**Kick-off: hotel delivery robot**

Operators who run robot fleets for hotels want an upright indoor robot that carries room-service orders and forgotten toothbrushes from the desk to the guest's door, unaccompanied. Night staff can't leave the desk. We plan 200 a year.

It shares lifts and corridors with guests: at most 600 mm wide, 650 mm long and 1,050 mm high when closed, so that a seated guest can still reach in. Two people must be able to lift it empty, so 50 kg at most.

The locked compartment takes 4.5 kg and at least 30 litres. Parcels of 180 x 240 mm must go in, and four 65 mm bottles must travel upright. Half a litre of spilt drink must stay inside. The powered closure may not press on fingers with more than the 140 N of ISO/TS 15066.

It cruises at 0.76 m/s and runs four hours between charges. It must climb carpeted 1:12 ramps, stand on them without power, and cross lift sills with a 30 mm gap or a 10 mm step. If power fails at cruise, it stops within 0.25 m. It must notice stairs in time.

The operators' docks stay. They charge 25.6 V packs at 6 A through two sprung contacts, 96 and 113 mm above the floor, with 10 mm of travel. Allow 50 mm of sideways error.

Expect a 150 N slap on the emergency stop, 150 N of prying at the closed compartment, and 100 N upward when staff ease the robot over a sill by its head. A 50 N push at the top must not overturn it. With a flat battery, staff must still be able to open it and tow it away. Fuses, plugs and boards must be reachable on site with the compartment in place.

We are a small builder of service robots. We can take on only small, simple production tools, none for body-sized covers in hard steel, and two fitters build each robot with hand tools.

## Design

The robot is tall, narrow and light, and it meets people. Most of the hard requirements come from that: tipping, grip, and what happens when the power goes. I estimate 43 kg empty, against a budget of 41 kg, so I size the drives for 47.5 kg loaded, or 466 N.

**Six feet on an uneven floor**

A round base can turn on the spot in a lift, so I choose two drive wheels on the centre line, 380 mm apart, inside a skirt 510 mm across. Four 60 mm casters stand around them. Six rigid feet would leave a drive tyre hanging over any dip. Sprung drive wheels are the obvious cure. To hold about 75 N within 15 N over 15 mm of travel, though, a spring needs a rate of 1 N/mm and 75 mm of compression, and chassis and deck are only 84 mm apart. Instead, each drive wheel shares a rocker with a rear caster. The pivot lies 85 mm behind the axle and the rocker swings 7 degrees each way between rubber buffers. The robot's own weight then loads the tyre, about 75 N by my estimate.

The worst climb is a 1:12 ramp on deep carpet. The slope asks 39 N. If I allow a tenth of the weight for rolling drag, that adds 47 N. On 150 mm wheels this makes 86 x 0.075 / 2 = 3.2 N m each. A 100 W hub motor gives 3.5 N m rated and 8 N m peak without a reducer. Its two 6002 bearings are lightly loaded, and even with the whole 466 N on one tyre, 33 mm out from the arm, the flatted 15 mm axle stays under 60 MPa. Grip is tighter than torque: 86 N from two tyres that carry roughly 83 N each when loaded needs a friction of about 0.5.

Each hub has a spring-applied 3.2 N m brake. Standing on the ramp asks 39 x 0.075 / 2 = 1.5 N m. At cruise, both brakes give 85 N, or 1.8 m/s², and the robot stops in 0.76² / (2 x 1.8) = 0.16 m plus the brakes' closing time.

The arms are milled 6061 aluminium on ground stainless pins, with polymer bushes. The outriggers to the rear casters are 5 mm S355 steel, laser cut and bent.

**Weight low, goods high**

A side door would make a guest stoop, and a spilt drink would run out over its sill. A bin that opens at the top is one seamless hull, so I take that. Its belly is wider than its neck, which a vacuum-formed liner could not release, so it is rotomoulded in HDPE, 3.5 mm thick. It holds about 37 litres. The mouth is 222 x 275 mm with R51.5 corners, which a square-cornered parcel of 180 x 240 mm passes. Two of the three ribs in the floor lift the fixing screws 12 mm above it, so on the level about 0.7 litre can lie there before a screw is wet. On a ramp, the screws' sealing washers keep it in. A bent ABS insert holds four bottles in 74 mm holes.

The frame follows the centre of gravity. The chassis is 5 mm steel and the deck 4 mm steel. Above them, four aluminium slot profiles carry a 5 mm aluminium top frame. The 5.6 kg battery hangs through the chassis between the wheels, and its tray comes out downward. All plates are laser cut.

The covers are 3 and 4 mm ABS, vacuum formed and routed, because that needs only simple forms at 200 a year. Of the covers, only the head cover and chin have enough fine detail to justify small aluminium injection tools, in PC-ABS. The skirt's mounting blocks and switch strikers are moulded too, in ABS. The other blocks, the liners and the cheeks that fit the curved skin are sintered in PA12 without tooling. Formed sheet shrinks unevenly, so the shells' foot screws have 0.75 mm of play each way.

**A lid that gives way**

The lid weighs on its hinge with about 1.1 N m. A worm gearmotor rated at 2.2 N m drives it through two 22-tooth gears, and holds it open without current. A worm can't be pushed back, so a forced lid would break the gearbox. I put a slip clutch between gear and pin: 320 N on two linings of 6.8 mm mean radius, at a friction of 0.4, slips at 1.7 N m. On closing, weight and clutch together give 2.8 N m. That is 10 N at the front edge, 287 mm from the hinge, and 108 N at the rear edge, 26 mm from it. A soft rubber cap bridges the gap over the hinge.

A sprung bolt locks the lid, and a solenoid draws it. Without power, a keyed knob behind the rear hatch pulls two Bowden cables. One draws the bolt. The other works a small see-saw that lifts the lid's keeper by 28 mm, and the clutch holds the lid there so that fingertips get under it. A second knob turns both brake levers at 18 N each, so about 36 N plus friction. A strap through its eye is meant to free the brakes and tow the robot. Let go, and the brakes close.

**Seeing first, touching last**

A lidar looks out through a slot 255 mm above the floor, with nearly 240 degrees clear. Two depth cameras under the screen look down at 15 and 50 degrees. Three sensors look through small windows at the floor 520 mm from the centre. Straight ahead that is 384 mm in front of the trailing casters' contact, and about 270 mm at the outer sensors, both beyond the 0.16 m stop.

Skirt and shoulder float together on four rubber mounts as the bumper. The diagonal switches open after 1.3 mm at the lever, about 2 mm of travel from the front or side. The stroke ends at 9 mm, which leaves 7 mm for stopping. That just covers 0.1 m/s on the level (3 mm of braking, and an assumed 40 ms for the brakes to close, to be measured), not cruise. Down a 1:12 ramp braking alone takes 5 mm, and the robot gains speed while the brakes close, so there it must slow to about 0.05 m/s. So the controller begins to slow the robot 0.5 m before anything that the sensors see in its path: at 1 m/s² it is down to 0.1 m/s after (0.76² - 0.1²) / 2 = 0.28 m.

The emergency stop faces up on the head, beside the screen, so that a slap presses the robot down and not over. It has two contacts. Either one alone cuts the drives and sets the brakes.

**Wires, building and service**

Low leads rise through five grommets in the deck. Motor leads hang in a bend that takes up the rocker's swing. Head cables climb the front uprights, behind the lidar's view. Motors, casters, battery, lidar, cameras, touchscreen and computer are bought.

The fitters start with the chassis, casters and drive modules, then add the battery and the deck with its uprights. Boards, lidar, shelf and bin follow, then the top frame with its lid drive already built up. Shells, head, rim and lid close the body, and the skirt, belly cover and hatch come last. In service, the hatch comes off its magnets and two screws free the rear shell, which opens the way to the fuses, plugs and boards on the deck.

**Check against the memo**

- Size: met. 510 mm wide, 546 mm long over the screen's nose, 921 mm high.
- Mass: met, 41 kg budgeted and 43 kg estimated.
- Compartment: met for volume, mouth, bottles and 4.5 kg, and for a spill on the level. The 4.5 kg puts about 45 x 294 / 4 / (192 x 2.5² / 6) = 17 MPa into the steel shelf. On a ramp the spill can reach the screws, so the washers' seal is to be tested.
- Fingers: 108 N at the worst lid edge by calculation; to be tested, with the closing lid's inertia and at the hinge notch.
- Cruise: met, 0.76 m/s against the 1.7 m/s that the motors' top speed gives.
- Run time: 25.6 V x 20 Ah = 512 Wh, over an estimated 90 W, gives 5.7 hours; to be tested.
- Ramp: holding met, 1.5 of the brakes' 3.2 N m. Climbing asks 3.2 of the 3.5 N m rated, too close on a guessed drag, and the 8 N m peak helps only briefly; drag, motor heat and grip on carpet to be tested.
- Sill gap: a 60 mm caster sinks 4 mm into 30 mm; to be tested.
- Sill step: missed. I expect about 8 mm at a square edge; 10 mm needs a bevel. Casters 10 mm larger would have no clearance left to the skirt as they swivel. The step needs 60 x 10 / 8 = 75 mm casters, to be tested because the 8 mm is a guess. For them the skirt must grow into the 90 mm of width still free, with the stair sensors still seeing over it, and the chassis, now 81 mm up, must rise to clear wheel and swivel.
- Stop on power loss: on the level 0.16 m plus closing time, if the tyres grip. The 85 N needs a friction of about 0.5, and more as braking shifts weight onto the front casters, so the tyres' load while braking has to be worked out from the weighed centre of gravity; to be tested. Missed at full cruise down a hard 1:12 ramp: 85 - 39 = 46 N leaves 1.0 m/s² and takes 0.30 m, so the controller holds the robot to 0.6 m/s on the ramps marked in its map, which takes 0.19 m plus closing time.
- Stairs: met by geometry going forward; detection on dark carpet to be tested. In reverse, two more sensors look down only about 60 mm behind the rear casters' contact, so the controller holds the robot to 0.1 m/s in reverse: 3 mm of braking and 4 mm while the brakes close.
- Dock: met by geometry, and the charging line's 10 A fuse carries the 6 A. The strips lie 96 and 113 mm up, are 148 mm long and recede 5 mm at 50 mm off centre. Whether the contacts' push trips the floating bumper is to be tested.
- Slap on the stop: on the side of the head, a sustained 150 N at 840 mm would be 126 N m and overturn the robot; even feet at the tyres' centres would resist only 80 N m. The button therefore faces up on top of the head. There the slap falls at most 70 mm outside the line of the feet, which makes 150 x 0.07 = 11 N m against about 40 N m from the weight. Met for tipping. About 105 N of the slap goes into the head's lug behind the button, whose 3 mm root sees at most 105 x 9 / (18 x 3² / 6) = 35 MPa; lug and crown are to be tested.
- Prying: about 18 MPa in the keeper's lower strip and in the bolt; the lid's ABS box, its hinge and the bought latch are to be tested.
- Lifting by the head: 50 N on each end of the 8 mm head bar, 76 mm out, gives 76 MPa. Met for the bar; the moulded chin around its screws is to be tested.
- Push at the top: missed. On the level I estimate 50 to 70 N sideways and forward, depending on how the casters stand. Backward, the front casters lift at 30 to 40 N and the robot rocks onto its buffers before it resists further. That leaves no margin, so the casters must move outward and the buffers closer to the arms, as far as ramps and sills allow; how far has to be worked out from the weighed centre of gravity. The pivots stay, because further back they would take load off the tyres, which need it on the ramp. To be tested.
- Flat battery: opening met by calculation; the grip under the raised lid, whose edge stands only about 5 mm above the rim, is to be tested. Towing isn't shown: where the robot rolls with less than the knob's 36 N, the strap slackens and the brakes grab. How the knob stays out under tow has to be worked out before release.
- Service access: met for the fuses and the rear of the deck. Reach to the safety board at the front is to be tested, and the head board needs lid, rim and head off and the stop's leads unsoldered, though the bin stays in. Those leads need a plug, so that nobody has to solder the emergency stop on site.
- Production: met for tools, with simple forms for the sheet, a mould for the bin and small aluminium tools, none in hard steel. Clinch nuts and standoffs need a press, so the plates must be ordered with them fitted if two fitters are to manage with hand tools.

One weak spot remains outside the list. The screen's nose stands 36 mm ahead of the bumper, so anything at that height must be seen, not felt. That can be a child's face, so the nose needs a soft switching edge that stops the drives as the bumper does, with the same 7 mm left for stopping. That too covers only about 0.1 m/s, so the controller slows the robot in the same way for what the cameras see at that height. Still to be worked out are a profile that fits the nose's upright face, only 11 mm high, without hanging into the upper camera's view, and the way of its lead to the safety board.

**Still open**

The model below doesn't have these yet:

- Wider stance with closer buffers, switching edge on the nose: no release without them, because people could be hurt.
- 75 mm casters: they hold up release too, since the stance is laid out around them.
- A way to keep the brake knob out under tow: it holds up release too, since staff must be able to tow a dead robot away.
- Plug in the stop's leads: needed before the first robot goes to a hotel, since the head board must be reachable there.

design.py (build123d, millimetres) builds the pieces and their assembly, and ends with product, the parts list, where each made piece names the folder of its shop programs. Its other words: bodies: what moves as one, the first standing still; joins: how the copies of a body hold; joints: a tree, each at 0 in the pose drawn; stops: copies that meet at the end of a range; couples: gears, screws, belts and cables; rolls: how it runs on the floor; cables: drawn only; order: each copy with the way it comes from, and how far; show: about six seconds of the product at work; along: threaded on before the wire is fixed; carries: the load of its use; yearly: how many are made in a year; spec: the ratings, loads, sizes and flows of such a product; drives: what moves each axis; tools: tool points with their payload; harnesses: wires and cables with their ends, holds and runs, cut to length. Part 1 of 4:

FILE: design.py
"""Hotel delivery robot: a round two-wheel base, a waisted body and one bin under a powered lid. x is forward, y left, z up."""

import math
from functools import cache

from build123d import *


# ---------------------------------------------------------------- skin
WALL = 3  # formed and printed covers
BODY_WALL = 4  # the three body shells
BOND = 0.1  # glue line
TRIM_PLAY = 0.3  # at a trimmed edge
FAR = 400  # reaches through the whole robot
FOOT, HEAD = (Align.CENTER, Align.CENTER, Align.MIN), (Align.CENTER, Align.CENTER, Align.MAX)

# Outlines are corners (u, v, corner radius); a symmetric one is given by its half.
SKIRT_LOW, SKIRT_TOP, SKIRT_BORE = 24, 135, 231
SKIRT_HALF = [(235, SKIRT_LOW, 8), (251, 85, 250), (256, 150, 0)]
SHOULDER_LOW, SHOULDER_TOP, SHOULDER_BORE = 137, 176, 235
SHOULDER_HALF = [(252, 122, 0), (249, 159, 40), (240, SHOULDER_TOP, 5)]
RING_IN, RING_OUT, RING_LOW, RING_T = 208, 237, 177, 8
RING_TOP = RING_LOW + RING_T
LED_T, LED_ARC, LED_CARRIER_T, RING_SEAT_IN = 2, 356, 1.5, 204
BODY_LOW, BODY_TOP = RING_TOP + TRIM_PLAY, 866
SHELL_FLOAT = 1.5  # the side shells stand on their feet, and may be so much higher or lower at the head
# z, back, front, half width, x of the widest line, fullness behind, fullness ahead
BODY_ROWS = [
    (170, 237, 237, 237, 0, 2.0, 2.0),
    (196, 229, 229, 229, 0, 2.0, 2.0),
    (240, 220, 219, 216, 0, 2.15, 2.05),
    (292, 218, 211, 204, 0, 2.6, 2.2),
    (345, 221, 206, 195, 0, 3.2, 2.4),
    (400, 228, 203, 190, 0, 3.9, 2.6),
    (460, 234, 203, 188, 0, 4.6, 2.75),
    (535, 215, 207, 188, 15, 4.2, 2.8),
    (620, 165, 213, 190, 50, 3.2, 2.8),
    (705, 110, 221, 193, 86, 2.4, 2.75),
    (790, 68, 232, 198, 112, 2.1, 2.7),
    (866, 48, 246, 202, 124, 2.0, 2.7),
    (900, 42, 253, 204, 128, 2.0, 2.7),
]
BODY_POINTS = 48  # round one section
BODY_MIDDLE_GAP = 0.4  # between the left and the right shell
CRADLE = [(-400, 272, 0), (28, 536, 300), (70, 940, 0), (-400, 940, 0)]  # the swooping seam in x, z
SEAM_GAP, TRIM_LAP, TRIM_TUCK, TRIM_SPLIT = 13, 14, 5, -120
JOINT_FOOT, JOINT_LEAN, JOINT_GAP, JOINT_LAP = -133, 7, 1, 12  # between the rear shell and the side shells
CARGO_CORNER, CARGO_HALF, CARGO_DRAFT, CARGO_FRONT, CARGO_TOP = -180, 179, 1.2, 80, 867
# z, back, y of the knee, its radius, x of the side corner, its radius
CARGO_ROWS = [
    (370, 220, 106, 120, -155, 64),
    (420, 228, 111, 140, -172, 48),
    (475, 231, 113, 150, -180, 37),
    (545, 232, 114, 150, -182, 31),
    (640, 231, 113, 150, -182, 28),
    (720, 230, 112, 150, -180, 28),
    (780, 230, 112, 150, -180, 28),
    (830, 230, 112, 150, -180, 28),
    (890, 230, 112, 150, -180, 28),
]
BOW_ROW = (None, 221.5, 104, 150, -170, 49)  # plan of the black seam round the back
SEAM_SCREW_Z, SEAM_SCREW_TURN = 392, 13  # two screws in the seam, so far round its knees
STAY_T, STAY_H, STAY_HALF, STAY_SCREW = 2, 18, 58, (25, 388)  # behind them
DOME_X, DOME_TOP, DOME_R = -45, 908, 1600  # the crown of lid, rim and head
TOP_DRAFT, TOP_EDGE = 3, 4
RIM_LOW, RIM_FRONT, RIM_NOSE, RIM_BOW = 868, 127, 163, 900
LEDGE_LOW = 872  # underside of the ledge that the lid shuts on
LID_HALF = [(99, 0, 650), (69, 151, 22), (-136, 153, 20), (-175, 102, 26)]
LID_LOW, LID_GAP, LID_PANEL_T = 878, 2.5, 4
RECESS_HALF = [*LID_HALF[:3], (LID_HALF[3][0] - 2.5, *LID_HALF[3][1:])]  # wider behind, where the lid swings
HINGE_CAP, HINGE_CAP_T = (7, 86, 13), 1.5  # the tab over the hinge: deep, wide, high
STRIP_CENTRE, STRIP_R, STRIP_W, STRIP_T = -754, 901, 8, 2
HEAD_HALF, BEVEL_IN, BEVEL_UP = 186, 27, 34
CHEEK = [(113, 890, 0), (118, 788, 10), (168, 788, 10), (180, 890, 0)]  # in x, z
SCREEN_AT, SCREEN_SLOPE = (235, 0, 883), 35
POD_L, POD_W, POD_R, BEZEL = 136, 212, 20, 9
MOULD_DRAFT, CHIN_LEAN, CHIN_DEEP, CHIN_GAP = 1.5, 8, 150, 0.5
CHIN_TOP = BODY_TOP - 0.6  # the pad for the gate is sunk, to clear its vestige
CHIN_PAD_X, SHUT_OFF = 241, 5  # ahead of the pad the chin's top falls at the angle at which its mould shuts
COVER_FILLET, EDGE_LAND = WALL / 2, 1  # in the head cover's corners; along the thin edges of cheeks and chin
GLASS_L, GLASS_W, GLASS_T, DISPLAY_L, DISPLAY_W, DISPLAY_T = 122, 196, 2, 104, 166, 11  # 7 inch touch module
WINDOW_W, WINDOW_H, WINDOW_T, WINDOW_DEEP = 150, 72, 1.5, 52  # before the cameras
NOTCH_HALF, NOTCH_LOW = 92, 778  # in the shells behind the chin
SCAN_Z, SLOT_H, SLOT_END, LINER_T = 255, 32, 38, 2
HATCH_Z, HATCH_W, HATCH_H, HATCH_R, HATCH_GAP = 249, 154, 34, 8, 1
HATCH_FRAME_T, HATCH_FLANGE = 2, 7
VENT_Z, VENT_D, VENT_PITCH, VENT_COUNT = 305, 3, (6, 8), (14, 8)
CONTACT_Z, CONTACT_R, CONTACT_T, CONTACT_H, CONTACT_ARC, CONTACT_SCREW_ARC = (96, 113), 251, 3, 9, 34, 26
HOLDER_Z, HOLDER_W, HOLDER_H, HOLDER_R = sum(CONTACT_Z) / 2, 160, 34, 7
SONAR_Z, SONAR_D, SONAR_ANGLES = 150, 16, (-28, 0, 28)
LOOKOUT_R, LOOKOUT_Z, LOOKOUT_W, LOOKOUT_H, LOOKOUT_CORNER, LOOKOUT_ANGLES = 223, 208, 32, 14, 5.5, (-38, 0, 38)  # three windows under the lidar slot
FOOT_R, FOOT_ANGLES, BLOCK_W, BLOCK_H = 217, [s * (22.5 + 45 * k) for s in (1, -1) for k in range(3)], 26, 9
FOOT_SLEEVE, FOOT_PLAY = (4.2, 7), 0.75  # the sleeve takes a foot screw's preload; the play each way is for the formings' shrinkage
INSERT_HOLE, INSERT_HEAD, INSERT_BOSS = 5.9, (8, 1), 13  # headed M4 heat-set insert: the hole is 0.4 under its knurl

# ---------------------------------------------------------------- running gear
CLEAR = {3: 3.4, 4: 4.5, 5: 5.5, 6: 6.6}  # clearance holes, ISO 273
TAP_DRILL = {3: 2.5, 4: 3.3, 5: 4.2, 6: 5}
TAP_RUNOUT, SHORT_THREAD = 2.5, 9
CLINCH_HOLE = {3: 4.2, 4: 5.4, 5: 6.4}
CHASSIS_Z, CHASSIS_T, CHASSIS_R = 81, 5, 234
CHASSIS_TOP = CHASSIS_Z + CHASSIS_T
WHEEL_R, WHEEL_W, TRACK, AXLE_D, AXLE_FLAT = 75, 45, 380, 15, 6
# Each arm is a rocker that links a drive wheel to a rear caster, so that all six wheels are feet. A tyre bears about 75 N over its whole travel, 15 each way from the casters' plane.
ARM_Y, ARM_W, PIVOT_X, PIVOT_Z, PIVOT_D, ARM_SWING = 146, 22, -85, 40, 10, 7
ARM_SOLE = WHEEL_R - AXLE_FLAT + 0.5
ARM_BACK, ARM_EYE, ARM_NOSE, ARM_HEEL, ARM_SEAT_Z = 92, 11, (118.9, 139.2), -149, 60
ARM_OUTLINE = [(26, ARM_SOLE, 3), (26, 88, 10), (37, ARM_NOSE[0], 5.5), (58, ARM_NOSE[0], 1), (58, ARM_NOSE[1], 1), (28, ARM_NOSE[1], 4), (14, ARM_BACK, 12), (-36, ARM_BACK, 12),
               (PIVOT_X + 13, ARM_SEAT_Z, 12), (ARM_HEEL, ARM_SEAT_Z, 1), (ARM_HEEL, PIVOT_Z, 4), (PIVOT_X - 8, PIVOT_Z - ARM_EYE, 10), (PIVOT_X + 9, PIVOT_Z - ARM_EYE, 10), (-27, ARM_SOLE, 5.5)]
CAP_L, CAP_T, CAP_SCREW_X = 46, 12, 16
CLEVIS_L, CLEVIS_EAR, CLEVIS_BASE, CLEVIS_GAP, CLEVIS_H, CLEVIS_SCREW_Y = 22, 6, 13, ARM_W + 2.4, CHASSIS_Z - PIVOT_Z + ARM_EYE, 10
PIN_PLAY, BUSH_PRESS, PIN_HEAD, CLIP_GROOVE = 0.04, 0.05, (15, 3), (8, 1.1)
DROOP_X, BUMP_X, BUFFER_D, BUFFER_H = 62, 35, 15, 15  # the buffers under and over the arm's nose
FRONT_CASTER, REAR_CASTER = (152, 96), (-165, 72)  # they swivel 5 clear of the skirt
CASTER_R, CASTER_W, CASTER_TRAIL, CASTER_PITCH, CASTER_PLATE = 30, 18, 16, 35, (48, 2.5)
OUTRIGGER_T, OUTRIGGER_TURN, OUTRIGGER_KNEES, OUTRIGGER_SCREW_X = 5, 62, (29, 50), (-140, -110)  # from a rear caster to its arm's heel
OUTRIGGER_WINDOW = (78, 63, 10)  # in the chassis: long, wide, its middle from the caster's
BRAKE_LEVER, BRAKE_LEVER_T, BRAKE_YOKE, AXLE_END = 38, 3, 30, -68  # the hub motor's hand release: lever, and the reach of the yoke for its cable
BATTERY, LEAD_NOTCH = (150, 170, 130), (36, 26)  # the notch passes the pack's lead and plug
BATTERY_Z, TRAY_T, TRAY_FLANGE, TRAY_SCREW = 34, 3, 102, (94, 50)
BELLY_R, BELLY_POST = 218, (132, 18)
SPACER_L = 55
MOUNT_R, MOUNT_ANGLES, MOUNT_H = 220, (60, 120, 240, 300), 15
BUMP_R, BUMP_ANGLES, BUMP_HOLES = 224, (45, 135, 225, 315), [(-5.15, 11.1), (5.15, -11.1)]  # V3 microswitch pattern
LEVER_FREE, LEVER_TIP = 16.5, (10, 13)  # V3 short lever, from the far hole; it operates at 15.2
STRIKER_TIP, STRIKER_ROOT, STRIKER_T, STRIKER_H, STRIKER_Z = 1, 62, 2.4, 12, CHASSIS_TOP + 2.5  # along the switch, from its middle
SKIRT_STOP, SKIRT_STOP_ANGLES = (24, 3, 6, 1.5), [s * a for s in (1, -1) for a in (15, 60, 120, 153)]  # long, nose, grip, lip: 9 of stroke
LINK_R, LINK_ANGLES, LINK_NOTCH, LINK_H = 227, [a - 7.5 for a in BUMP_ANGLES], 20, 16  # four screws make skirt and shoulder one bumper
CLIFF_AT, CLIFF_PITCH = [(-210, 20), (-210, -20)], 24  # two look down behind the rear casters
LOOKOUT_DIP, LOOKOUT_BACK = 35, 18  # three look out of the windows, at the floor 520 from the centre
LOOKOUT_T, LOOKOUT_BRACKET_W, LOOKOUT_LEG, LOOKOUT_SCREW = 2, 34, 198, (189, 10)

# ---------------------------------------------------------------- frame and electrics
DECK_Z, DECK_T, DECK_R = 170, 4, 224
DECK_TOP = DECK_Z + DECK_T
POST_D, POST_THREAD, POSTS = 16, 14, [(136, 140), (136, -140), (-108, 128), (-108, -128)]
PROFILE, UPRIGHT_X, UPRIGHT_Y = 20, (52, -100), 158
UPRIGHTS = [(x, s * UPRIGHT_Y) for x in UPRIGHT_X for s in (1, -1)]
SHELF_TOP, SHELF_T, SHELF_X, SHELF_DROP, SHELF_SCREW_Z = 406, 2.5, (-130, 62), 50, (388, 368)
FRAME_Z, FRAME_T = 812, 5
FRAME_TOP = FRAME_Z + FRAME_T
FRAME_HALF = [(200, 122, 20), (150, 174, 20), (-172, 174, 30), (-223, 106, 100)]
GROMMET_HOLE, GROMMET_BORE = 28, 22
MOTOR_WAY, REAR_WAY, FRONT_WAY = (-88, 114), (-135, -104), (100, 88)  # grommets in the deck
# A cable tie goes through two holes: x, y, direction of the bundle.
TIE_HOLE, TIE_PITCH = 5.2, 11
CHASSIS_TIES, DECK_TIES, FRAME_TIES = [(-96, 98, 0), (36, 98, 0), (-150, 12, 0)], [(-25, 108, 0), (92, 135, 90), (-38, 0, 0)], [(-168, 138, 35), (-40, 160, 0), (76, 122, -55), (84, 40, -90), (112, 128, 0)]
TIE_POSTS, PANEL_TIE, MAST_TIES = [(-135, -124), (80, 88), (80, -88)], (54, 290), (470, 570, 670, 785)
STANDOFF_L, BOARD_T, BOARD_EDGE, BOARD_CORNER, BOARD_SPAN = 12, 1.6, 5, 3, 130
# centre x, y, the plate's underside, length, width
POWER_BOARD, SAFETY_BOARD, HEAD_BOARD = (-114, 0, DECK_Z, 88, 170), (82, 0, DECK_Z, 84, 124), (138, 72, FRAME_Z, 84, 76)
DRIVE_BOARDS = [(-15, s * 52, DECK_Z, 100, 76) for s in (1, -1)]
DECK_BOARDS = [POWER_BOARD, SAFETY_BOARD, *DRIVE_BOARDS]
LIDAR_X, LIDAR_SIDE, LIDAR_SCAN, LIDAR_HOLES = 160, 60, 61, (44, 36)
RISER_T, RISER_HALF, RISER_FOOT, RISER_SCREW = 2, 36, 60, (20, 50)
PANEL_X, PANEL_T, PANEL_W, PANEL_SCREW, PANEL_TOP_SCREW = -188, 2.5, 140, (-172, 60), (-120, 28)
BRAKE_PULL_Y, LID_PULL_Y, SWITCH_Y, MAGNET_Y, SHELL_SCREW_Y = 39, 0, -39, 19, 62  # behind the hatch
PULL_DEEP, PULL_FLOOR, PULL_STROKE, PULL_STEM, PULL_CABLES, RELEASE_X = 32, 4, 13, 6, 3.5, 162  # twin Bowden pulls; where the lid's two cables pass the top frame
STOP_AT, STOP_HEAD = (160, 150), 26  # x, y on the crown, beside the screen
FAN, FAN_T, FAN_PITCH = 60, 15, 50
BUTTON_HOLE, BUTTON_NUT = 16.2, (16, 24, 8)  # 16 mm stop button and pulls
COMPUTER_X, COMPUTER, VESA = -20, (126, 120, 48), 75
CARRIER, CARRIER_T, CARRIER_SCREW_Y = (100, 156), 3, 70
SOCKETS = {"USB-A": (12.5, 5.1, 12), "USB-C": (8.4, 2.6, 6.5), "RJ45": (11.8, 7, 13), "SMA": (6.4, 6.4, 4), "supply": (8.6, 7.2, 6)}  # wide, high, deep
COMPUTER_PORTS = {"camera 1": ("USB-A", -44, 36), "camera 2": ("USB-A", -44, 20), "display": ("USB-C", -22, 36), "safety": ("USB-A", -20, 18),
                  "lidar": ("RJ45", 6, 20), "right antenna": ("SMA", -2, 38), "left antenna": ("SMA", 44, 38)}
COMPUTER_INLET, LIDAR_PORT, DISPLAY_PORT, CAMERA_PORT_Y = (44, 24), (12, 20), (-25, -60), -8
SPEAKER_AT, SPEAKER_PITCH = (140, -72), 32
ANTENNA_AT = (166, 132)
CABLE_NOTCH = (76, 160)

# ---------------------------------------------------------------- bin, lid drive and cameras
BIN_Z, BIN_WALL, BIN_KNEE, BIN_NECK = 410, 3.5, 740, 800
NECK = (-163, 66, 141, 55)  # back, front, half width, corner radius
BIN_ROWS = [(BIN_Z, -190, 124, 136, 60), (BIN_KNEE, -206, 140, 145, 66), (BIN_NECK, -165, 68, 143, 57)]
FLOOR_RIB, FLOOR_RIB_PITCH, FLOOR_RIB_DRAFT = (168, 16, 12), 98, 10  # long, wide and high, at the top of its hollow
FLOOR_RIB_TOP, BIN_WASHER = BIN_Z + FLOOR_RIB[2] + BIN_WALL, (12, 2.5)
BIN_SCREWS = [(x, s * FLOOR_RIB_PITCH) for x in (-115, 18) for s in (1, -1)]  # on the outer ribs, above a spilt drink
RIM_SCREWS = [(x, y) for x in (-75, 25) for y in (149, -149)]
INSERT, CUP_D, CUP_PITCH = (190, 224, 70), 74, (86, 98)  # holds four cups or bottles
GASKET_W, GASKET_T, SEAL_FOAM = 5, 4, "open-cell polyurethane 30 kg/m3, 2.5 kPa at a quarter's squeeze"
REBATE, REBATE_PLAY, BORDER = 2, 0.7, (-122, 38, 116, 30)  # the lid panel's step for the lid; the groove in its face
LAMP_X, LAMP_Z, LAMP_D = -98, 850, 12
HINGE_X, HINGE_Z, HINGE_D, LID_OPEN, LID_STOP = -201, 883, 6, 95, 98
STOP_PIN, STOP_PIN_REACH, DOWEL_PRESS = (5, 20), 10.3, 0.02  # a dowel in each ear, which the tongue's arm meets
TONGUE_W, TONGUE_HUB, TONGUE_IN, TONGUE_OUT, TONGUE_END, TONGUE_PAD = 88, 7, 26, 30, 68, 4
TONGUE_ARM_ANGLE, TONGUE_ARM_T, TONGUE_FILLET = -105, 8, 5.5
TONGUE_SCREWS = [(x, y) for x in (48, 61) for y in (30, -30)]  # from the hinge axis
NUT_PLATE, NUT_PLATE_T, SEAL_W, SEAL_T = (27, 76), 4, 7, 3
TONGUE_SET_Y, PIN_FLAT, FLAT_L = (28, -28), 2.5, 6
EAR_Y, EAR_T, EAR_W, EAR_SCREW = 45.3, 8, 36, 11
MODULE, GEAR_TEETH, PINION_TEETH, GEAR_W, PINION_HUB, BACKLASH = 1, 22, 22, 6, (14, 8), 0.08
# Slip clutch: a lock nut sets two disc springs to 320 N, and the gear slips between its linings at 1.7 N m: over the lid's weight (1.1), under the gear motor's rating (2.2).
CLUTCH_D, COLLAR_Y, COLLAR_W, LINING_T, CLUTCH_PLATE_T, DISC_SPRING = 19, 54, 8, 1, 3, (12.5, 0.55)
CLUTCH_FLATS, CLUTCH_FLATS_L, CLUTCH_THREAD, CLUTCH_PLAY = 4, 13.5, 10, 0.25
COLLAR_TURNS = (-90, 0)  # its two set screws; the first bears on a flat
GEAR_Y = COLLAR_Y + COLLAR_W + LINING_T
CLUTCH_PLATE_Y = GEAR_Y + GEAR_W + LINING_T
DISC_SPRING_Y = CLUTCH_PLATE_Y + CLUTCH_PLATE_T
MOTOR_Z = HINGE_Z - MODULE * (GEAR_TEETH + PINION_TEETH) / 2
MOTOR_Y, GEARBOX_W, BRACKET_T, BRACKET_W = 76, 32, 2, 42
MOTOR_HOLES = [(x, z) for x in (9, -9) for z in (9, -24)]  # from its shaft
BRACKET_SCREWS = [(HINGE_X + x, 62) for x in (15.5, -15.5)]
LATCH_Z, LATCH_X, LATCH, LATCH_STROKE, BOLT = 856, 82, (44, 24, 18), 8, 8
KEEPER_X, KEEPER_Y, KEEPER_LOW, KEEPER_T, KEEPER_W, KEEPER_SCREW = 72, -7, 840, 1.5, 46, (52, 8)  # it reaches to the right, over the lifter
LATCH_SCREWS = [(LATCH_X + x, y) for x in (10, 32) for y in (16, -16)]
LATCH_FLANGE, BOLT_PLAY = 42, 1.5  # more than the gasket's squeeze, so that the bolt runs unloaded
# Without power, the lifter raises the keeper by 28 against lid and clutch (20 N in its cable); the clutch then holds the lid with its edge clear of the rim.
LIFTER_AT, LIFTER_BACK, LIFTER_L, LIFTER_H, LIFTER_T, LIFTER_DIP, LIFTER_SWING = (132, 850.5), -27, 64, 8, 3, 15, 28
LIFTER_GUIDE, LIFTER_BORE, LIFTER_SLEEVE, LIFTER_BRACKET_W, LIFTER_SCREW, ADJUSTER_L = 14, 6.2, (4.2, 6, 3.3), 28, (7, -41), 12
LIFTER_Y = LIFTER_BACK + LIFTER_SLEEVE[2] / 2
ADJUSTERS = [(RELEASE_X, LIFTER_Y), (RELEASE_X, 0)]  # they take up the two cables' slack; the pull's pulley loads both alike, so that the lighter bolt is drawn first
LIFTER_PINS = [LIFTER_AT, (LIFTER_AT[0], LIFTER_AT[1] - LIFTER_GUIDE)]  # its pivot, and the stop in its slot
LIFTER_SCREWS = [(LIFTER_AT[0] + s * LIFTER_SCREW[0], LIFTER_SCREW[1]) for s in (1, -1)]
# The rim's gutter empties through the tongue's notch into a tray, and a hose leads from there to the floor.
DRIP_BACK, DRIP_HALF, DRIP_WALL, DRIP_LOW, DRIP_TOP = -209, 53, 1.5, 850, 870.5
DRAIN_IN, DRAIN_OUT, HOSE_WAY, HOSE_TIE, HOSE_HOLE = (-197, 30), (-176, 0), (-171, 86), (52, 360), 14
BARB_THREAD, BARB_BORE, BARB_L = 10, 6, 16
CAMERAS = [((242, 827), 15), ((224, 810), 50)]  # middle of the back in x, z; degrees below level
CAMERA, CAMERA_PITCH, RIB_T, RIB_DEEP, RIB_FOOT, RIB_SCREW_X = (90, 25, 25), 45, 8, (17, 9), 10, (174, 192)
HEAD_BAR, HEAD_BAR_D, HEAD_BAR_L, CHIN_HOLE = (28, 0, -22), 8, 205, 5  # across the chin; its place is on the screen's axes
COVER_SCREW, CAP_SCREW, HEAD_SPACER_L = (124, 148), (100, 166), 45
CARGO_BLOCK_X, CARGO_BLOCK_REACH, LUG_T = -130, 10, 4


# ================================================================ outlines and forms
def sin(degrees):
    return math.sin(math.radians(degrees))


def cos(degrees):
    return math.cos(math.radians(degrees))


def tan(degrees):
    return math.tan(math.radians(degrees))


def polar(radius, degrees):
    return radius * cos(degrees), radius * sin(degrees)


def pair(x, y):
    return [(x, y), (x, -y)]


def four(x, y, centre=(0, 0)):
    return [(centre[0] + a, centre[1] + b) for a in (x, -x) for b in (y, -y)]


def whole(half):
    """The corners of an outline that is symmetric about its u axis."""
    return half + [(u, -v, r) for u, v, r in reversed(half) if v]


def outline(corners, inset=0):
    """A face with rounded corners, given anticlockwise; inset draws a convex one in all round."""
    points = [Vector(u, v) for u, v, _ in corners]
    edges, tips = [], []
    for k, (point, (_, _, radius)) in enumerate(zip(points, corners)):
        come, go = (point - points[k - 1]).normalized(), (points[(k + 1) % len(points)] - point).normalized()
        half = math.acos(come.dot(go)) / 2
        point = point + Vector(0, 0, 1).cross(come + go).normalized() * inset / math.cos(half)
        radius = max(radius - inset, 0.5) if radius else 0
        tips.append((point - come * radius * math.tan(half), point + go * radius * math.tan(half)))
        if radius:
            edges.append(Edge.make_tangent_arc(tips[-1][0], come, tips[-1][1]))
    edges += [Edge.make_line(a[1], b[0]) for a, b in zip(tips, tips[1:] + tips[:1])]
    return Face(Wire(edges))


def level(face, z):
    return Pos(0, 0, z) * face


def through_y(corners, inset=0):
    """An outline in x, z as a solid right across the robot."""
    with BuildPart() as form:
        extrude(Plane.XZ * outline(corners, inset), FAR, both=True)
    return form.part


def zone(x=(-FAR, FAR), y=(-FAR, FAR), z=(0, 1000)):
    return Solid.make_box(x[1] - x[0], y[1] - y[0], z[1] - z[0], Plane((x[0], y[0], z[0])))


def opening(z, width, height, radius, way=-1):
    """A rounded window, as a solid from the robot's axis out through its back (way -1) or front."""
    with BuildPart() as form:
        with BuildSketch(Plane.YZ), Locations((0, z)):
            RectangleRounded(width, height, radius)
        extrude(amount=way * FAR)
    return form.part


def round_form(half, inset):
    with BuildPart() as form:
        with BuildSketch(Plane.XZ):
            add(outline(half + [(-r, z, edge) for r, z, edge in reversed(half)], inset))
            split(bisect_by=Plane.YZ)
        revolve(axis=Axis.Z)
    return form.part


def body_point(row, turn):
    z, back, front, half, widest, full_back, full_front = row
    length, full = (front - widest, full_front) if cos(turn) > 0 else (back + widest, full_back)
    reach = (abs(cos(turn)) ** full + abs(sin(turn)) ** full) ** (-1 / full)
    return Vector(widest + length * reach * cos(turn), half * reach * sin(turn), z)


def body_row(k, inset):
    """Row k of the body, drawn in by inset square to the skin."""
    row, below, above = BODY_ROWS[k], BODY_ROWS[max(k - 1, 0)], BODY_ROWS[min(k + 1, len(BODY_ROWS) - 1)]
    points = []
    for turn in (360 * n / BODY_POINTS - 180 for n in range(BODY_POINTS)):
        normal = (body_point(row, turn + 1) - body_point(row, turn - 1)).cross(body_point(above, turn) - body_point(below, turn)).normalized()
        points.append(body_point(row, turn) - Vector(normal.X, normal.Y) * inset / (1 - normal.Z**2))
    return points


def body_section(points):
    return Face(Wire([Edge.make_spline(points, periodic=True, parameters=list(range(BODY_POINTS + 1)))]))


@cache
def body_form(inset=0):
    with BuildPart() as form:
        loft([body_section(body_row(k, inset)) for k in range(len(BODY_ROWS))])
    return form.part


def body_layer(outer, inner, region):
    """What lies in region between two depths under the body's skin."""
    with BuildPart() as layer:
        add(region)
        add(body_form(outer), mode=Mode.INTERSECT)
        add(body_form(inner), mode=Mode.SUBTRACT)
    return layer.part


def joint_x(z):
    return JOINT_FOOT + (z - BODY_LOW) * tan(JOINT_LEAN)


def along_joint(behind, ahead, low=BODY_LOW, top=BODY_TOP):
    return through_y([(joint_x(low) + behind, low, 0), (joint_x(low) + ahead, low, 0), (joint_x(top) + ahead, top, 0), (joint_x(top) + behind, top, 0)])


def cargo_side(x):
    return CARGO_HALF + (x - CARGO_CORNER) * tan(CARGO_DRAFT)


def cargo_back(row):
    _, back, knee, knee_r, corner, corner_r = row
    return [(corner, cargo_side(corner), corner_r), (-back, knee, knee_r)]


@cache
def cargo_form(inset=0):
    with BuildPart() as form:
        loft([level(outline(whole([(CARGO_FRONT, cargo_side(CARGO_FRONT), 0), *cargo_back(row)]), inset), row[0]) for row in CARGO_ROWS])
    return form.part


@cache
def dome(inset=0):
    """All that lies under the crown."""
    with BuildPart() as form:
        with Locations((DOME_X, 0, DOME_TOP - DOME_R)):
            Sphere(DOME_R - inset, rotation=(90, 0, 0))
        add(zone(), mode=Mode.INTERSECT)
    return form.part


def drafted(corners, inset, low, datum, draft):
    """An outline that holds at height datum, from low up past the crown; it narrows upward by draft."""
    with BuildPart() as form:
        loft([level(outline(corners, inset + (z - datum) * tan(draft)), z) for z in (low, DOME_TOP + 2)], ruled=True)
    return form.part


def crown_edges(part):
    return part.faces().filter_by(GeomType.SPHERE).edges()


def rim_form(inset, low):
    corners = whole([(RIM_NOSE, 0, RIM_BOW), (RIM_FRONT, cargo_side(RIM_FRONT), 9), *cargo_back(CARGO_ROWS[-1])])
    with BuildPart() as recess:
        add(drafted(whole(RECESS_HALF), -LID_GAP - inset, LEDGE_LOW + WALL - inset, LID_LOW, -TOP_DRAFT))
        fillet(recess.faces().sort_by(Axis.Z)[0].edges(), 1.2 + inset)
    with BuildPart() as form:
        add(drafted(corners, inset, low, RIM_LOW, TOP_DRAFT))
        add(dome(inset), mode=Mode.INTERSECT)
        add(recess, mode=Mode.SUBTRACT)
        fillet(crown_edges(form.part), TOP_EDGE - inset)
    return form.part


def lid_form(inset, low):
    with BuildPart() as form:
        add(drafted(whole(LID_HALF), inset, low, LID_LOW, TOP_DRAFT))
        add(dome(inset), mode=Mode.INTERSECT)
        fillet(crown_edges(form.part), TOP_EDGE - inset)
    return form.part


@cache
def head_form(inset=0):
    """The bevelled top of the spine, under the crown."""
    k = [row[0] for row in BODY_ROWS].index(BODY_TOP)
    across = inset * math.hypot(BEVEL_IN, BEVEL_UP) / BEVEL_UP
    with BuildPart() as form:
        loft([level(body_section(body_row(k, across + more)), up) for more, up in ((0.3 - BEVEL_IN / BEVEL_UP, -1), (BEVEL_IN, BEVEL_UP))], ruled=True)
        add(dome(inset), mode=Mode.INTERSECT)
    return form.part


SCREEN = Plane(SCREEN_AT, x_dir=(cos(SCREEN_SLOPE), 0, -sin(SCREEN_SLOPE)), z_dir=(sin(SCREEN_SLOPE), 0, cos(SCREEN_SLOPE)))
NOSE = POD_L / 2 + BEZEL * tan(SCREEN_SLOPE + MOULD_DRAFT)
CHIN_FACE = Plane(SCREEN.location * Pos(NOSE, 0, -BEZEL) * Rot(0, CHIN_LEAN, 0) * Pos(0, 0, BEZEL - WINDOW_DEEP) * Plane.YZ.location)
BAR_AT = SCREEN.from_local_coords(HEAD_BAR)
STOP_OUT = Vector(STOP_AT[0] - DOME_X, STOP_AT[1], math.sqrt(DOME_R**2 - (STOP_AT[0] - DOME_X) ** 2 - STOP_AT[1] ** 2))
STOP_SEAT = Plane(STOP_OUT + (DOME_X, 0, DOME_TOP - DOME_R), z_dir=STOP_OUT)  # the stop button stands square on the crown


def pod_section(depth, back, front, wide, narrow, inset):
    return SCREEN.offset(-depth) * outline(whole([(front, narrow, POD_R), (back, wide, POD_R)]), inset)


def pod_form(inset, top, deep=70):
    """The screen housing from top under the glass; its nose stands upright, with draft."""
    def section(depth):
        half = POD_W / 2 + depth * tan(MOULD_DRAFT)
        return pod_section(depth, -POD_L / 2, POD_L / 2 + depth * tan(SCREEN_SLOPE + MOULD_DRAFT), half, half, inset)

    with BuildPart() as form:
        loft([section(top), section(deep)], ruled=True)
        fillet(form.faces().sort_by(Axis(SCREEN_AT, SCREEN.z_dir))[-1].edges(), COVER_FILLET if inset else WALL)
    return form.part


def chin_form(inset):
    def section(depth):
        return pod_section(depth, -40, NOSE - (depth - BEZEL) * tan(CHIN_LEAN), POD_W / 2 + 1.5, POD_W / 2 - 1.5, inset)

    with BuildPart() as form:
        loft([section(BEZEL + BOND), section(CHIN_DEEP)], ruled=True)
    return form.part


def pane_seat(plane, length, width, radius, way):
    """The room for a pane that lies on plane, open along way with draft."""
    face = lambda more: outline(whole([(length / 2, width / 2, radius), (-length / 2, width / 2, radius)]), -more)
    with BuildPart() as seat:
        loft([plane * face(0), Pos(Vector(way) * 20) * (plane * face(0.7))], ruled=True)
    return seat.part


def above_parting():
    """All above the head cover's lower edge: level on the spine, and down the slope under the screen."""
    under_glass = SCREEN.offset(-BEZEL).origin
    knee = under_glass.X + (under_glass.Z - BODY_TOP - BOND) / tan(SCREEN_SLOPE)
    return through_y([(0, BODY_TOP + BOND, 0), (knee, BODY_TOP + BOND, 0), (FAR, BODY_TOP + BOND - (FAR - knee) * tan(SCREEN_SLOPE), 0), (FAR, 1000, 0), (0, 1000, 0)])


def behind_strip(ahead):
    foot = Plane((STRIP_CENTRE, 0, BODY_TOP - 20), x_dir=(-1, 0, 0), z_dir=(0, 0, 1))
    return Solid.make_cone(STRIP_R + ahead, STRIP_R + ahead + 100 * tan(1), 100, foot)


def bin_corners(back, front, half, radius):
    return whole([(front, half, radius), (back, half, radius)])


def bin_form(inset, top):
    """The bin from its floor to top; its neck has NECK's sizes at the ledge."""
    lift = (inset, -inset / 3, -inset / 3)
    with BuildPart() as form:
        rows = [level(outline(bin_corners(*row[1:]), inset), row[0] + up) for row, up in zip(BIN_ROWS, lift)]
        loft([*rows, level(outline(bin_corners(*NECK), inset + 2 * (top - LEDGE_LOW) / (LEDGE_LOW - BIN_NECK)), top)], ruled=True)
        fillet(form.faces().sort_by(Axis.Z)[0].edges(), 20 - inset)
    return form.part


@cache
def ribbed_bin(inset, top):
    """The bin with the three ribs of its floor, which are hollow from below."""
    (length, width, high), middle = FLOOR_RIB, sum(NECK[:2]) / 2

    def section(z):
        more = 2 * (inset / cos(FLOOR_RIB_DRAFT) + (high - z) * tan(FLOOR_RIB_DRAFT))
        with BuildSketch(Plane.XY.offset(BIN_Z + z)) as slot, Locations((middle, 0)):
            SlotOverall(length + more, width + more)
        return slot.sketch.face()

    with BuildPart() as rib:
        loft([section(-1), section(high + inset)], ruled=True)
        fillet(rib.faces().sort_by(Axis.Z)[-1].edges(), 2 + inset)
    with BuildPart() as form:
        add(bin_form(inset, top))
        with GridLocations(0, FLOOR_RIB_PITCH, 1, 3):
            add(rib, mode=Mode.SUBTRACT)
        fillet([edge for wire in form.faces().sort_by(Axis.Z)[0].inner_wires() for edge in wire.edges()], 6 - inset)
    return form.part


def mirrored(part):
    with BuildPart() as other:
        mirror(part, about=Plane.XZ)
    return other.part


def holes(plane, points, diameter, depth):
    """Cutters from plane down against its normal."""
    return [Solid.make_cylinder(diameter / 2, depth, Plane(plane.from_local_coords(p), z_dir=-plane.z_dir)) for p in points]


def radial(angle, radius, z):
    """A plane that faces outward from the robot's axis; its x is level."""
    return Plane((*polar(radius, angle), z), x_dir=(-sin(angle), cos(angle), 0), z_dir=(*polar(1, angle), 0))


# ================================================================ skin pieces
def make_skirt():
    """With the shoulder it is the bumper: it floats on four rubber mounts, about 2 of travel from any side opens a switch, and at 9 it meets its stops."""
    with BuildPart() as skirt:
        add(round_form(SKIRT_HALF, 0))
        add(round_form(SKIRT_HALF, WALL), mode=Mode.SUBTRACT)
        add(zone(z=(0, SKIRT_TOP)), mode=Mode.INTERSECT)
        Cylinder(SKIRT_BORE, FAR, mode=Mode.SUBTRACT)
        add(opening(HOLDER_Z, HOLDER_W, HOLDER_H, HOLDER_R), mode=Mode.SUBTRACT)
    return skirt.part


def make_skirt_block():
    """Bonded into the skirt; it hangs on a rubber mount"""
    top = CHASSIS_Z - MOUNT_H
    with BuildPart() as block:
        with BuildSketch(Plane.XY.offset(top)), Locations((MOUNT_R + 12, 0)):
            RectangleRounded(40, BLOCK_W, 4)
        extrude(amount=-12, taper=MOULD_DRAFT)
        add(through_y([(0, 0, 0), (MOUNT_R + 19.5, 0, 0), (MOUNT_R + 18.5, top - LUG_T, 1), (0, top - LUG_T, 0)]), mode=Mode.SUBTRACT)
        add(round_form(SKIRT_HALF, WALL + BOND), mode=Mode.INTERSECT)
        add(holes(Plane.XY.offset(top), [(MOUNT_R, 0)], CLEAR[4], 6), mode=Mode.SUBTRACT)
    return block.part


LEVER_X = BUMP_HOLES[0][0] + LEVER_FREE


def make_striker():
    """Bonded into the skirt. Its finger reaches the switch's lever from beyond the case, and bends by 6 (18 MPa) at the skirt's stops"""
    face, root = BUMP_R + LEVER_X, STRIKER_ROOT
    with BuildPart() as striker:
        with BuildSketch(Plane.XY.offset(STRIKER_Z + STRIKER_H)):
            add(outline([(face, STRIKER_TIP, 1), (face + STRIKER_T, STRIKER_TIP, 1), (face + STRIKER_T, root, 1.2), (face + 10, root, 0), (face + 10, root + 28, 0), (face - 7, root + 22, 1), (face, root + 2, 6)]))
        extrude(amount=-STRIKER_H, taper=0.6)
        add(round_form(SKIRT_HALF, WALL + BOND), mode=Mode.INTERSECT)
    return striker.part


def make_skirt_stop():
    """A length of rubber edge trim on the chassis, which ends the bumper's stroke"""
    length, nose, grip, lip = SKIRT_STOP
    with BuildPart() as stop:
        add(tube(2 * (CHASSIS_R - grip), 2 * (CHASSIS_R + nose), CHASSIS_Z - lip, CHASSIS_TOP + lip) & zone((0, FAR), (-length / 2, length / 2)))
        add(tube(0, 2 * CHASSIS_R, CHASSIS_Z, CHASSIS_TOP), mode=Mode.SUBTRACT)
    return stop.part


def link_lug(half, way, thick, bore):
    """A pad on the bumper's wall with an eye for a screw; it rises (way 1) or hangs from the skirt's top edge."""
    with BuildPart() as lug:
        add(zone((0, FAR), (-LINK_H / 2, LINK_H / 2), sorted((SKIRT_TOP, SKIRT_TOP + way * (LINK_H + 2)))))
        add(round_form(half, 2 * WALL), mode=Mode.SUBTRACT)
        with BuildSketch(Plane.XY.offset(SKIRT_TOP)), Locations((LINK_R, 0)):
            Circle(INSERT_BOSS / 2)
            Rectangle(30, INSERT_BOSS, align=(Align.MIN, Align.CENTER))
            Circle(bore / 2, mode=Mode.SUBTRACT)
        extrude(amount=way * thick)
        add(round_form(half, WALL + BOND), mode=Mode.INTERSECT)
    return lug.part


def make_skirt_lug():
    """Bonded into the skirt; it bears on the insert of a shoulder lug"""
    return link_lug(SKIRT_HALF, -1, LINK_H - BLOCK_H, CLEAR[4])


def make_shoulder_lug():
    """Bonded into the shoulder, with a headed insert from above"""
    return link_lug(SHOULDER_HALF, 1, BLOCK_H, INSERT_HOLE)


CONTACT_SCREWS = [radial(180 + s * CONTACT_SCREW_ARC / 2, CONTACT_R + CONTACT_T, z) for z in CONTACT_Z for s in (1, -1)]
HOLDER_T, TERMINAL_T, M3_NUT = 7, 0.8, (5.5, 2.4)  # each terminal lies between two nuts
CONTACT_SLEEVE, CONTACT_SLEEVE_HOLE = (3.2, 4.5), 4.7  # strip, sleeve and nut are clamped metal to metal, so that no contact pressure goes through the plastic


def make_contact_holder():
    """The insulator of the charging strips, bonded into the skirt from inside."""
    with BuildPart() as holder:
        add(opening(HOLDER_Z, HOLDER_W + 16, HOLDER_H + 14, HOLDER_R))
        add(round_form(SKIRT_HALF, WALL + BOND), mode=Mode.INTERSECT)
        add(opening(HOLDER_Z, HOLDER_W - 0.8, HOLDER_H - 0.8, HOLDER_R - 0.4))
        Cylinder(CONTACT_R, FAR, mode=Mode.INTERSECT)
        Cylinder(CONTACT_R - HOLDER_T, FAR, mode=Mode.SUBTRACT)
        for plane in CONTACT_SCREWS:
            add(holes(plane, [(0, 0)], CONTACT_SLEEVE_HOLE, 20), mode=Mode.SUBTRACT)
    return holder.part


def make_charging_strip():
    with BuildPart() as strip:
        with BuildSketch(Plane.XZ.rotated((0, 0, -CONTACT_ARC / 2))), Locations((CONTACT_R + CONTACT_T / 2, 0)):
            Rectangle(CONTACT_T, CONTACT_H)
        revolve(axis=Axis.Z, revolution_arc=CONTACT_ARC)
        with Locations(*[radial(s * CONTACT_SCREW_ARC / 2, CONTACT_R + CONTACT_T, 0) for s in (1, -1)]):
            CounterSinkHole(CLEAR[3] / 2, 3.4, 5, 90)
    return strip.part


def make_shoulder():
    """The upper part of the bumper: it stands on the skirt, and its edge slides under the light ring."""
    with BuildPart() as shoulder:
        add(round_form(SHOULDER_HALF, 0))
        add(round_form(SHOULDER_HALF, WALL), mode=Mode.SUBTRACT)
        add(zone(z=(SHOULDER_LOW, FAR)), mode=Mode.INTERSECT)
        Cylinder(SHOULDER_BORE, FAR, mode=Mode.SUBTRACT)
        for angle in SONAR_ANGLES:
            add(holes(radial(angle, 260, SONAR_Z), [(0, 0)], SONAR_D, 20), mode=Mode.SUBTRACT)
    return shoulder.part


def quarter_ring(inner, outer, thickness):
    with BuildPart() as ring:
        with BuildSketch():
            Circle(outer)
            Circle(inner, mode=Mode.SUBTRACT)
            with Locations((0.2, 0.2)):
                Rectangle(FAR, FAR, align=Align.MIN, mode=Mode.INTERSECT)
            with Locations(*[polar(FOOT_R, a) for a in sorted({a % 90 for a in FOOT_ANGLES})]):
                Circle(FOOT_SLEEVE[1] / 2 + FOOT_PLAY, mode=Mode.SUBTRACT)
        extrude(amount=thickness)
    return ring.part


def make_light_ring():
    """One of four clear arcs, which lead the light from their inner edge to their frosted outer edge."""
    return quarter_ring(RING_IN, RING_OUT, RING_T)


def make_ring_seat():
    """Lifts an arc of the light ring off the deck, clear of the shoulder"""
    return quarter_ring(RING_SEAT_IN, DECK_R, RING_LOW - DECK_TOP)


LED_R = RING_SEAT_IN - BOND


def band(radius, thickness, height):
    """An open hoop, with its gap toward -x."""
    with BuildPart() as hoop:
        with BuildSketch(Plane.XZ.rotated((0, 0, -LED_ARC / 2))), Locations((radius + thickness / 2, 0)):
            Rectangle(thickness, height)
        revolve(axis=Axis.Z, revolution_arc=LED_ARC)
    return hoop.part


def make_led_carrier():
    """Stands on the deck inside the ring seats; the LED strip is stuck round it and shines outward"""
    return band(LED_R - LED_CARRIER_T, LED_CARRIER_T, RING_TOP - DECK_TOP)


def make_foot_block():
    """Bonded into the foot of a body shell. Its insert goes in from above and is screwed down onto a steel sleeve, so that no preload reaches the plastic"""
    (low, _, _, wide, *_), (high, _, _, narrow, *_) = BODY_ROWS[:2]
    lean = (wide - narrow) / (high - low)
    reach = wide - lean * (BODY_LOW - low) - BODY_WALL * math.hypot(1, lean) - 0.75 * BOND
    with BuildPart() as block:
        with BuildSketch(), Locations((FOOT_R, 0)):
            Circle(INSERT_BOSS / 2)
            Rectangle(INSERT_BOSS, BLOCK_W, align=(Align.MIN, Align.CENTER))
            Circle(INSERT_HOLE / 2, mode=Mode.SUBTRACT)
        extrude(amount=BLOCK_H)
        Cone(reach, reach - lean * BLOCK_H, BLOCK_H, align=FOOT, rotation=(0, 0, 180), mode=Mode.INTERSECT)
    return block.part


SLOT = [(SLOT_END, SCAN_Z + SLOT_H / 2, 7), (SLOT_END, SCAN_Z - SLOT_H / 2, 7), (FAR, SCAN_Z - SLOT_H / 2, 0), (FAR, SCAN_Z + SLOT_H / 2, 0)]
LOOKOUTS = [(LOOKOUT_R * sin(a), LOOKOUT_W * cos(a)) for a in LOOKOUT_ANGLES[1:]]  # a side shell's windows from ahead: y, width


@cache
def make_left_shell():
    """Half of the waisted body, rising at the front as the spine."""
    with BuildPart() as shell:
        add(body_layer(0, BODY_WALL, along_joint(JOINT_GAP / 2, FAR, top=BODY_TOP - SHELL_FLOAT) & zone(y=(BODY_MIDDLE_GAP / 2, FAR))))
        for cut in (CRADLE, SLOT, CHEEK):
            add(through_y(cut), mode=Mode.SUBTRACT)
        add(opening(BODY_TOP, 2 * NOTCH_HALF, 2 * (BODY_TOP - NOTCH_LOW), 12, way=1), mode=Mode.SUBTRACT)
        add([Pos(0, y) * opening(LOOKOUT_Z, width, LOOKOUT_H, LOOKOUT_CORNER, way=1) for y, width in LOOKOUTS], mode=Mode.SUBTRACT)
    return shell.part


def make_right_shell():
    return mirrored(make_left_shell())


VENTS = [(spot.position.X, VENT_Z + spot.position.Y) for spot in GridLocations(*VENT_PITCH, *VENT_COUNT)]


def make_rear_shell():
    with BuildPart() as shell:
        add(body_layer(0, BODY_WALL, along_joint(-FAR, -JOINT_GAP / 2, top=480)))
        add(through_y(CRADLE), mode=Mode.SUBTRACT)
        add(opening(HATCH_Z, HATCH_W, HATCH_H, HATCH_R), mode=Mode.SUBTRACT)
        add(holes(Plane.YZ.offset(-200), VENTS, VENT_D, 30), mode=Mode.SUBTRACT)
    return shell.part

@cache
def make_left_joint_strip():
    """Bonded behind the side shell's edge; the rear shell laps over it, and so comes off alone"""
    return body_layer(BODY_WALL + BOND, BODY_WALL + WALL, along_joint(-JOINT_LAP, JOINT_LAP, 205, 420) & zone(y=(0, FAR)))


def make_right_joint_strip():
    return mirrored(make_left_joint_strip())


def make_front_joint_strip():
    """Behind the meeting edges of the two side shells"""
    return body_layer(BODY_WALL + BOND, BODY_WALL + 5, zone((0, FAR), (-JOINT_LAP, JOINT_LAP), (345, 675)))


def make_hatch():
    """Covers the main switch and both hand releases. Two magnets near its middle hold it: a press on one end tips the other out"""
    with BuildPart() as hatch:
        add(opening(HATCH_Z, HATCH_W - 2 * HATCH_GAP, HATCH_H - 2 * HATCH_GAP, HATCH_R - HATCH_GAP))
        add(body_form(BODY_WALL), mode=Mode.SUBTRACT)
        spots = [(s * MAGNET_Y, HATCH_Z) for s in (1, -1)]
        add(holes(Plane.YZ.offset(PANEL_X), spots, 15, 30))
        add(body_form(1), mode=Mode.INTERSECT)
        add(holes(Plane.YZ.offset(PANEL_X), spots, 10.2, 3), mode=Mode.SUBTRACT)
    return hatch.part


SHELL_SCREWS = [(s * SHELL_SCREW_Y, HATCH_Z) for s in (1, -1)]


def make_hatch_frame():
    """Bonded behind the hatch's opening; its two screws are all that holds the rear shell, which gives the way to fuses, plugs and boards"""
    def round_hatch(more):
        return opening(HATCH_Z, HATCH_W + 2 * more, HATCH_H + 2 * more, HATCH_R + more)

    with BuildPart() as frame:
        add(round_hatch(HATCH_FLANGE))
        add(body_form(BODY_WALL + HATCH_FRAME_T), mode=Mode.SUBTRACT)
        add(round_hatch(HATCH_FRAME_T) & zone((-FAR, PANEL_X)))
        add(body_form(BODY_WALL + BOND), mode=Mode.INTERSECT)
        add(round_hatch(0) & zone((-FAR, PANEL_X - LUG_T)), mode=Mode.SUBTRACT)
        add(opening(HATCH_Z, 2 * SHELL_SCREW_Y - 18, HATCH_H - 6, 4), mode=Mode.SUBTRACT)
        add(holes(Plane.YZ.offset(PANEL_X), SHELL_SCREWS, CLEAR[5], LUG_T), mode=Mode.SUBTRACT)
    return frame.part


@cache
def make_left_slot_liner():
    """Floor, roof and back wall of half the lidar's fan."""
    near, x, y = LIDAR_X - LIDAR_SIDE / 2 - 4, UPRIGHT_X[0] + PROFILE / 2 + 1.5, UPRIGHT_Y + PROFILE / 2
    fan = [(near, -FAR, 0), (FAR, -FAR, 0), (FAR, FAR, 0), (x + y - FAR, FAR, 0), (x, y, 0), (near, 34, 0)]
    with BuildPart() as liner:
        add(through_y(SLOT, BOND))
        extrude(outline(fan), FAR, mode=Mode.INTERSECT)
        add(zone(y=(BODY_MIDDLE_GAP, FAR)), mode=Mode.INTERSECT)
        add(body_form(0.5), mode=Mode.INTERSECT)
        add(through_y(SLOT, LINER_T) & Solid.extrude(outline(fan, LINER_T), (0, 0, FAR)), mode=Mode.SUBTRACT)
        add(zone((0, LIDAR_X + LIDAR_SIDE / 2 + 2), (0, LIDAR_SIDE / 2 + 2)), mode=Mode.SUBTRACT)
    return liner.part


def make_right_slot_liner():
    return mirrored(make_left_slot_liner())


def make_cargo_shell():
    with BuildPart() as shell:
        add(through_y(CRADLE, SEAM_GAP) & zone(z=(0, CARGO_TOP)))
        add(cargo_form(), mode=Mode.INTERSECT)
        add(cargo_form(WALL), mode=Mode.SUBTRACT)
    return shell.part


def make_cargo_block():
    """Bonded into the cargo shell and screwed to the top frame"""
    with BuildPart() as block:
        with BuildSketch(Plane.XZ):
            Polygon((-7, 0), (CARGO_BLOCK_REACH, 0), (CARGO_BLOCK_REACH, 26), (9, 26), (6, LUG_T), (-7, LUG_T), align=None)
        extrude(amount=BLOCK_W / 2, both=True)
        Hole(CLEAR[4] / 2)
    return block.part


def seam_band(start, end):
    """The black band of the seam in x, z, between two x."""
    with BuildSketch() as band:
        add(outline(CRADLE, -TRIM_TUCK))
        add(outline(CRADLE, SEAM_GAP + TRIM_LAP), mode=Mode.SUBTRACT)
        with Locations((start, 0)):
            Rectangle(end - start, CARGO_TOP, align=Align.MIN, mode=Mode.INTERSECT)
    return band.sketch


def make_seam_trim():
    """The flat part of the black seam, bonded behind the cargo shell's edge."""
    with BuildPart() as trim:
        extrude(seam_band(TRIM_SPLIT + 0.5, FAR), WALL)
    return trim.part


BOW_PLAN = whole([(0, cargo_side(0), 0), *cargo_back(BOW_ROW)])


BOW_KNEE = math.degrees(math.atan2(BOW_ROW[1] + BOW_ROW[4], cargo_side(BOW_ROW[4]) - BOW_ROW[2]))
SEAM_SCREWS = [Plane(Pos(centre) * radial(180 - s * SEAM_SCREW_TURN, BOW_ROW[3] - WALL - BOND, SEAM_SCREW_Z).location)
               for s, centre in zip((1, -1), pair(BOW_ROW[3] - BOW_ROW[1], BOW_ROW[2] - BOW_ROW[3] * tan(BOW_KNEE / 2)))]


def make_seam_bow():
    """The black seam round the back, bent hot from a flat strip."""
    band = extrude(Plane.XZ * seam_band(-260, TRIM_SPLIT), FAR, both=True)
    wrap = [face for edge in outline(BOW_PLAN, WALL + BOND).edges() if edge.center().X < -WALL - 1 for face in (Face.extrude(edge, (0, 0, CARGO_TOP)) & band).faces()]
    with BuildPart() as bow:
        add(Solid.thicken(Shell(wrap), WALL))
        for plane in SEAM_SCREWS:
            add(holes(plane.offset(1), [(0, 0)], CLEAR[5], 2 * WALL), mode=Mode.SUBTRACT)
    return bow.part


LID_SCREWS = [(HINGE_X + x, y) for x, y in TONGUE_SCREWS]
TONGUE_NOTCH = whole([(-150, TONGUE_W / 2 + 1, 3.5), (LID_HALF[-1][0] - 12, TONGUE_W / 2 + 1, 3.5)])
KEEPER_SLOT = [(KEEPER_X + x, KEEPER_Y + s * (KEEPER_W / 2 + 3), 3.5) for x, s in ((5.5, -1), (5.5, 1), (-3.5, 1), (-3.5, -1))]


def make_rim():
    with BuildPart() as rim:
        add(rim_form(0, RIM_LOW))
        add(rim_form(WALL, RIM_LOW - 8), mode=Mode.SUBTRACT)
        for face in (outline(bin_corners(*NECK), BIN_WALL), outline(TONGUE_NOTCH), outline(KEEPER_SLOT)):
            extrude(level(face, RIM_LOW), 50, mode=Mode.SUBTRACT)
        add(holes(Plane.XY.offset(LEDGE_LOW + WALL), RIM_SCREWS, CLEAR[4], WALL), mode=Mode.SUBTRACT)
    return rim.part


def make_lid():
    with BuildPart() as lid:
        add(lid_form(0, LID_LOW + LID_PANEL_T - REBATE + BOND))
        add(lid_form(WALL, LID_LOW - 8), mode=Mode.SUBTRACT)
    return lid.part


def hinge_cap_section():
    """In x, z: a leg on the lid's back, and a lip level with the crown."""
    deep, _, high = HINGE_CAP
    back = LID_HALF[-1][0]
    top = DOME_TOP - DOME_R + math.sqrt(DOME_R**2 - (back - deep - DOME_X) ** 2)
    on_lid = lambda z, off: (back + (z - LID_LOW) * tan(TOP_DRAFT) - BOND - off, z)
    return [on_lid(top - high, 0), on_lid(top, 0), (back - deep, top), (back - deep, top - HINGE_CAP_T), on_lid(top - HINGE_CAP_T, HINGE_CAP_T), on_lid(top - high, HINGE_CAP_T)]


def make_hinge_cap():
    """A soft rubber profile (50 Shore A) bonded to the lid's back. It bridges the gap over the tongue, and folds away from a finger on the rim as the lid opens."""
    with BuildPart() as cap:
        with BuildSketch(Plane.XZ):
            Polygon(*hinge_cap_section(), align=None)
        extrude(amount=HINGE_CAP[1] / 2, both=True)
    return cap.part


PANEL_STEP, BORDER_W, BORDER_DEEP = WALL + REBATE_PLAY, 6, 1


def lid_panel_blank():
    with BuildSketch() as blank:
        add(outline(whole(LID_HALF)))
        with Locations(*LID_SCREWS, *pair(*KEEPER_SCREW)):
            Circle(CLEAR[4] / 2, mode=Mode.SUBTRACT)
        with Locations((KEEPER_X - 0.5, KEEPER_Y)):
            RectangleRounded(5, KEEPER_W + 3, 1.5, mode=Mode.SUBTRACT)
    return blank.face()


def make_lid_panel():
    """The lid's inner skin, which carries tongue and keeper; the lid's edge stands in its rebate"""
    with BuildPart() as panel:
        extrude(lid_panel_blank(), LID_PANEL_T, dir=(0, 0, 1))
        with BuildSketch(Plane.XY.offset(LID_PANEL_T)):
            Rectangle(FAR, FAR)
            add(outline(whole(LID_HALF), PANEL_STEP), mode=Mode.SUBTRACT)
        extrude(amount=-REBATE, mode=Mode.SUBTRACT)
        with BuildSketch():
            add(outline(bin_corners(*BORDER)))
            add(outline(bin_corners(*BORDER), BORDER_W), mode=Mode.SUBTRACT)
        extrude(amount=BORDER_DEEP, mode=Mode.SUBTRACT)
    return panel.part


STRIP_HALF = HEAD_HALF - 5
STRIP_DIP = math.degrees(math.asin((STRIP_CENTRE + STRIP_R - DOME_X) / DOME_R))


def make_bright_strip():
    """A flat arc, rolled about z to the crown's radius."""
    with BuildPart() as strip:
        with BuildSketch(Plane.YZ.offset(DOME_R)):
            with Locations((0, STRIP_R)):
                Circle(STRIP_R + STRIP_W)
                Circle(STRIP_R, mode=Mode.SUBTRACT)
            Rectangle(2 * STRIP_HALF, FAR, mode=Mode.INTERSECT)
        extrude(amount=20, both=True)
        Cylinder(DOME_R + BOND + STRIP_T, FAR, rotation=(0, 0, 180), mode=Mode.INTERSECT)
        Cylinder(DOME_R + BOND, FAR, rotation=(0, 0, 180), mode=Mode.SUBTRACT)
    return strip.part


def cover_form(inset):
    """The head cover as a solid, or with inset the room in it."""
    with BuildPart() as form:
        with BuildSketch(Plane.YZ), Locations((0, BODY_TOP - 2)):
            Trapezoid(2 * (HEAD_HALF - inset), 60, 89, align=(Align.CENTER, Align.MIN))
        extrude(amount=FAR)
        add(head_form(inset), mode=Mode.INTERSECT)
        add(behind_strip(inset), mode=Mode.SUBTRACT)
        if inset:
            fillet(form.edges().filter_by_position(Axis.Z, BODY_TOP, DOME_TOP), COVER_FILLET)
            split(bisect_by=SCREEN.offset(-GLASS_T - 4), keep=Keep.BOTTOM)
        add(pod_form(inset, inset and GLASS_T + 2) - behind_strip(inset + 1))
        fillet(form.edges(Select.NEW).filter_by_position(Axis.Z, BODY_TOP, DOME_TOP), COVER_FILLET + inset)
        add(above_parting(), mode=Mode.INTERSECT)
    return form.part
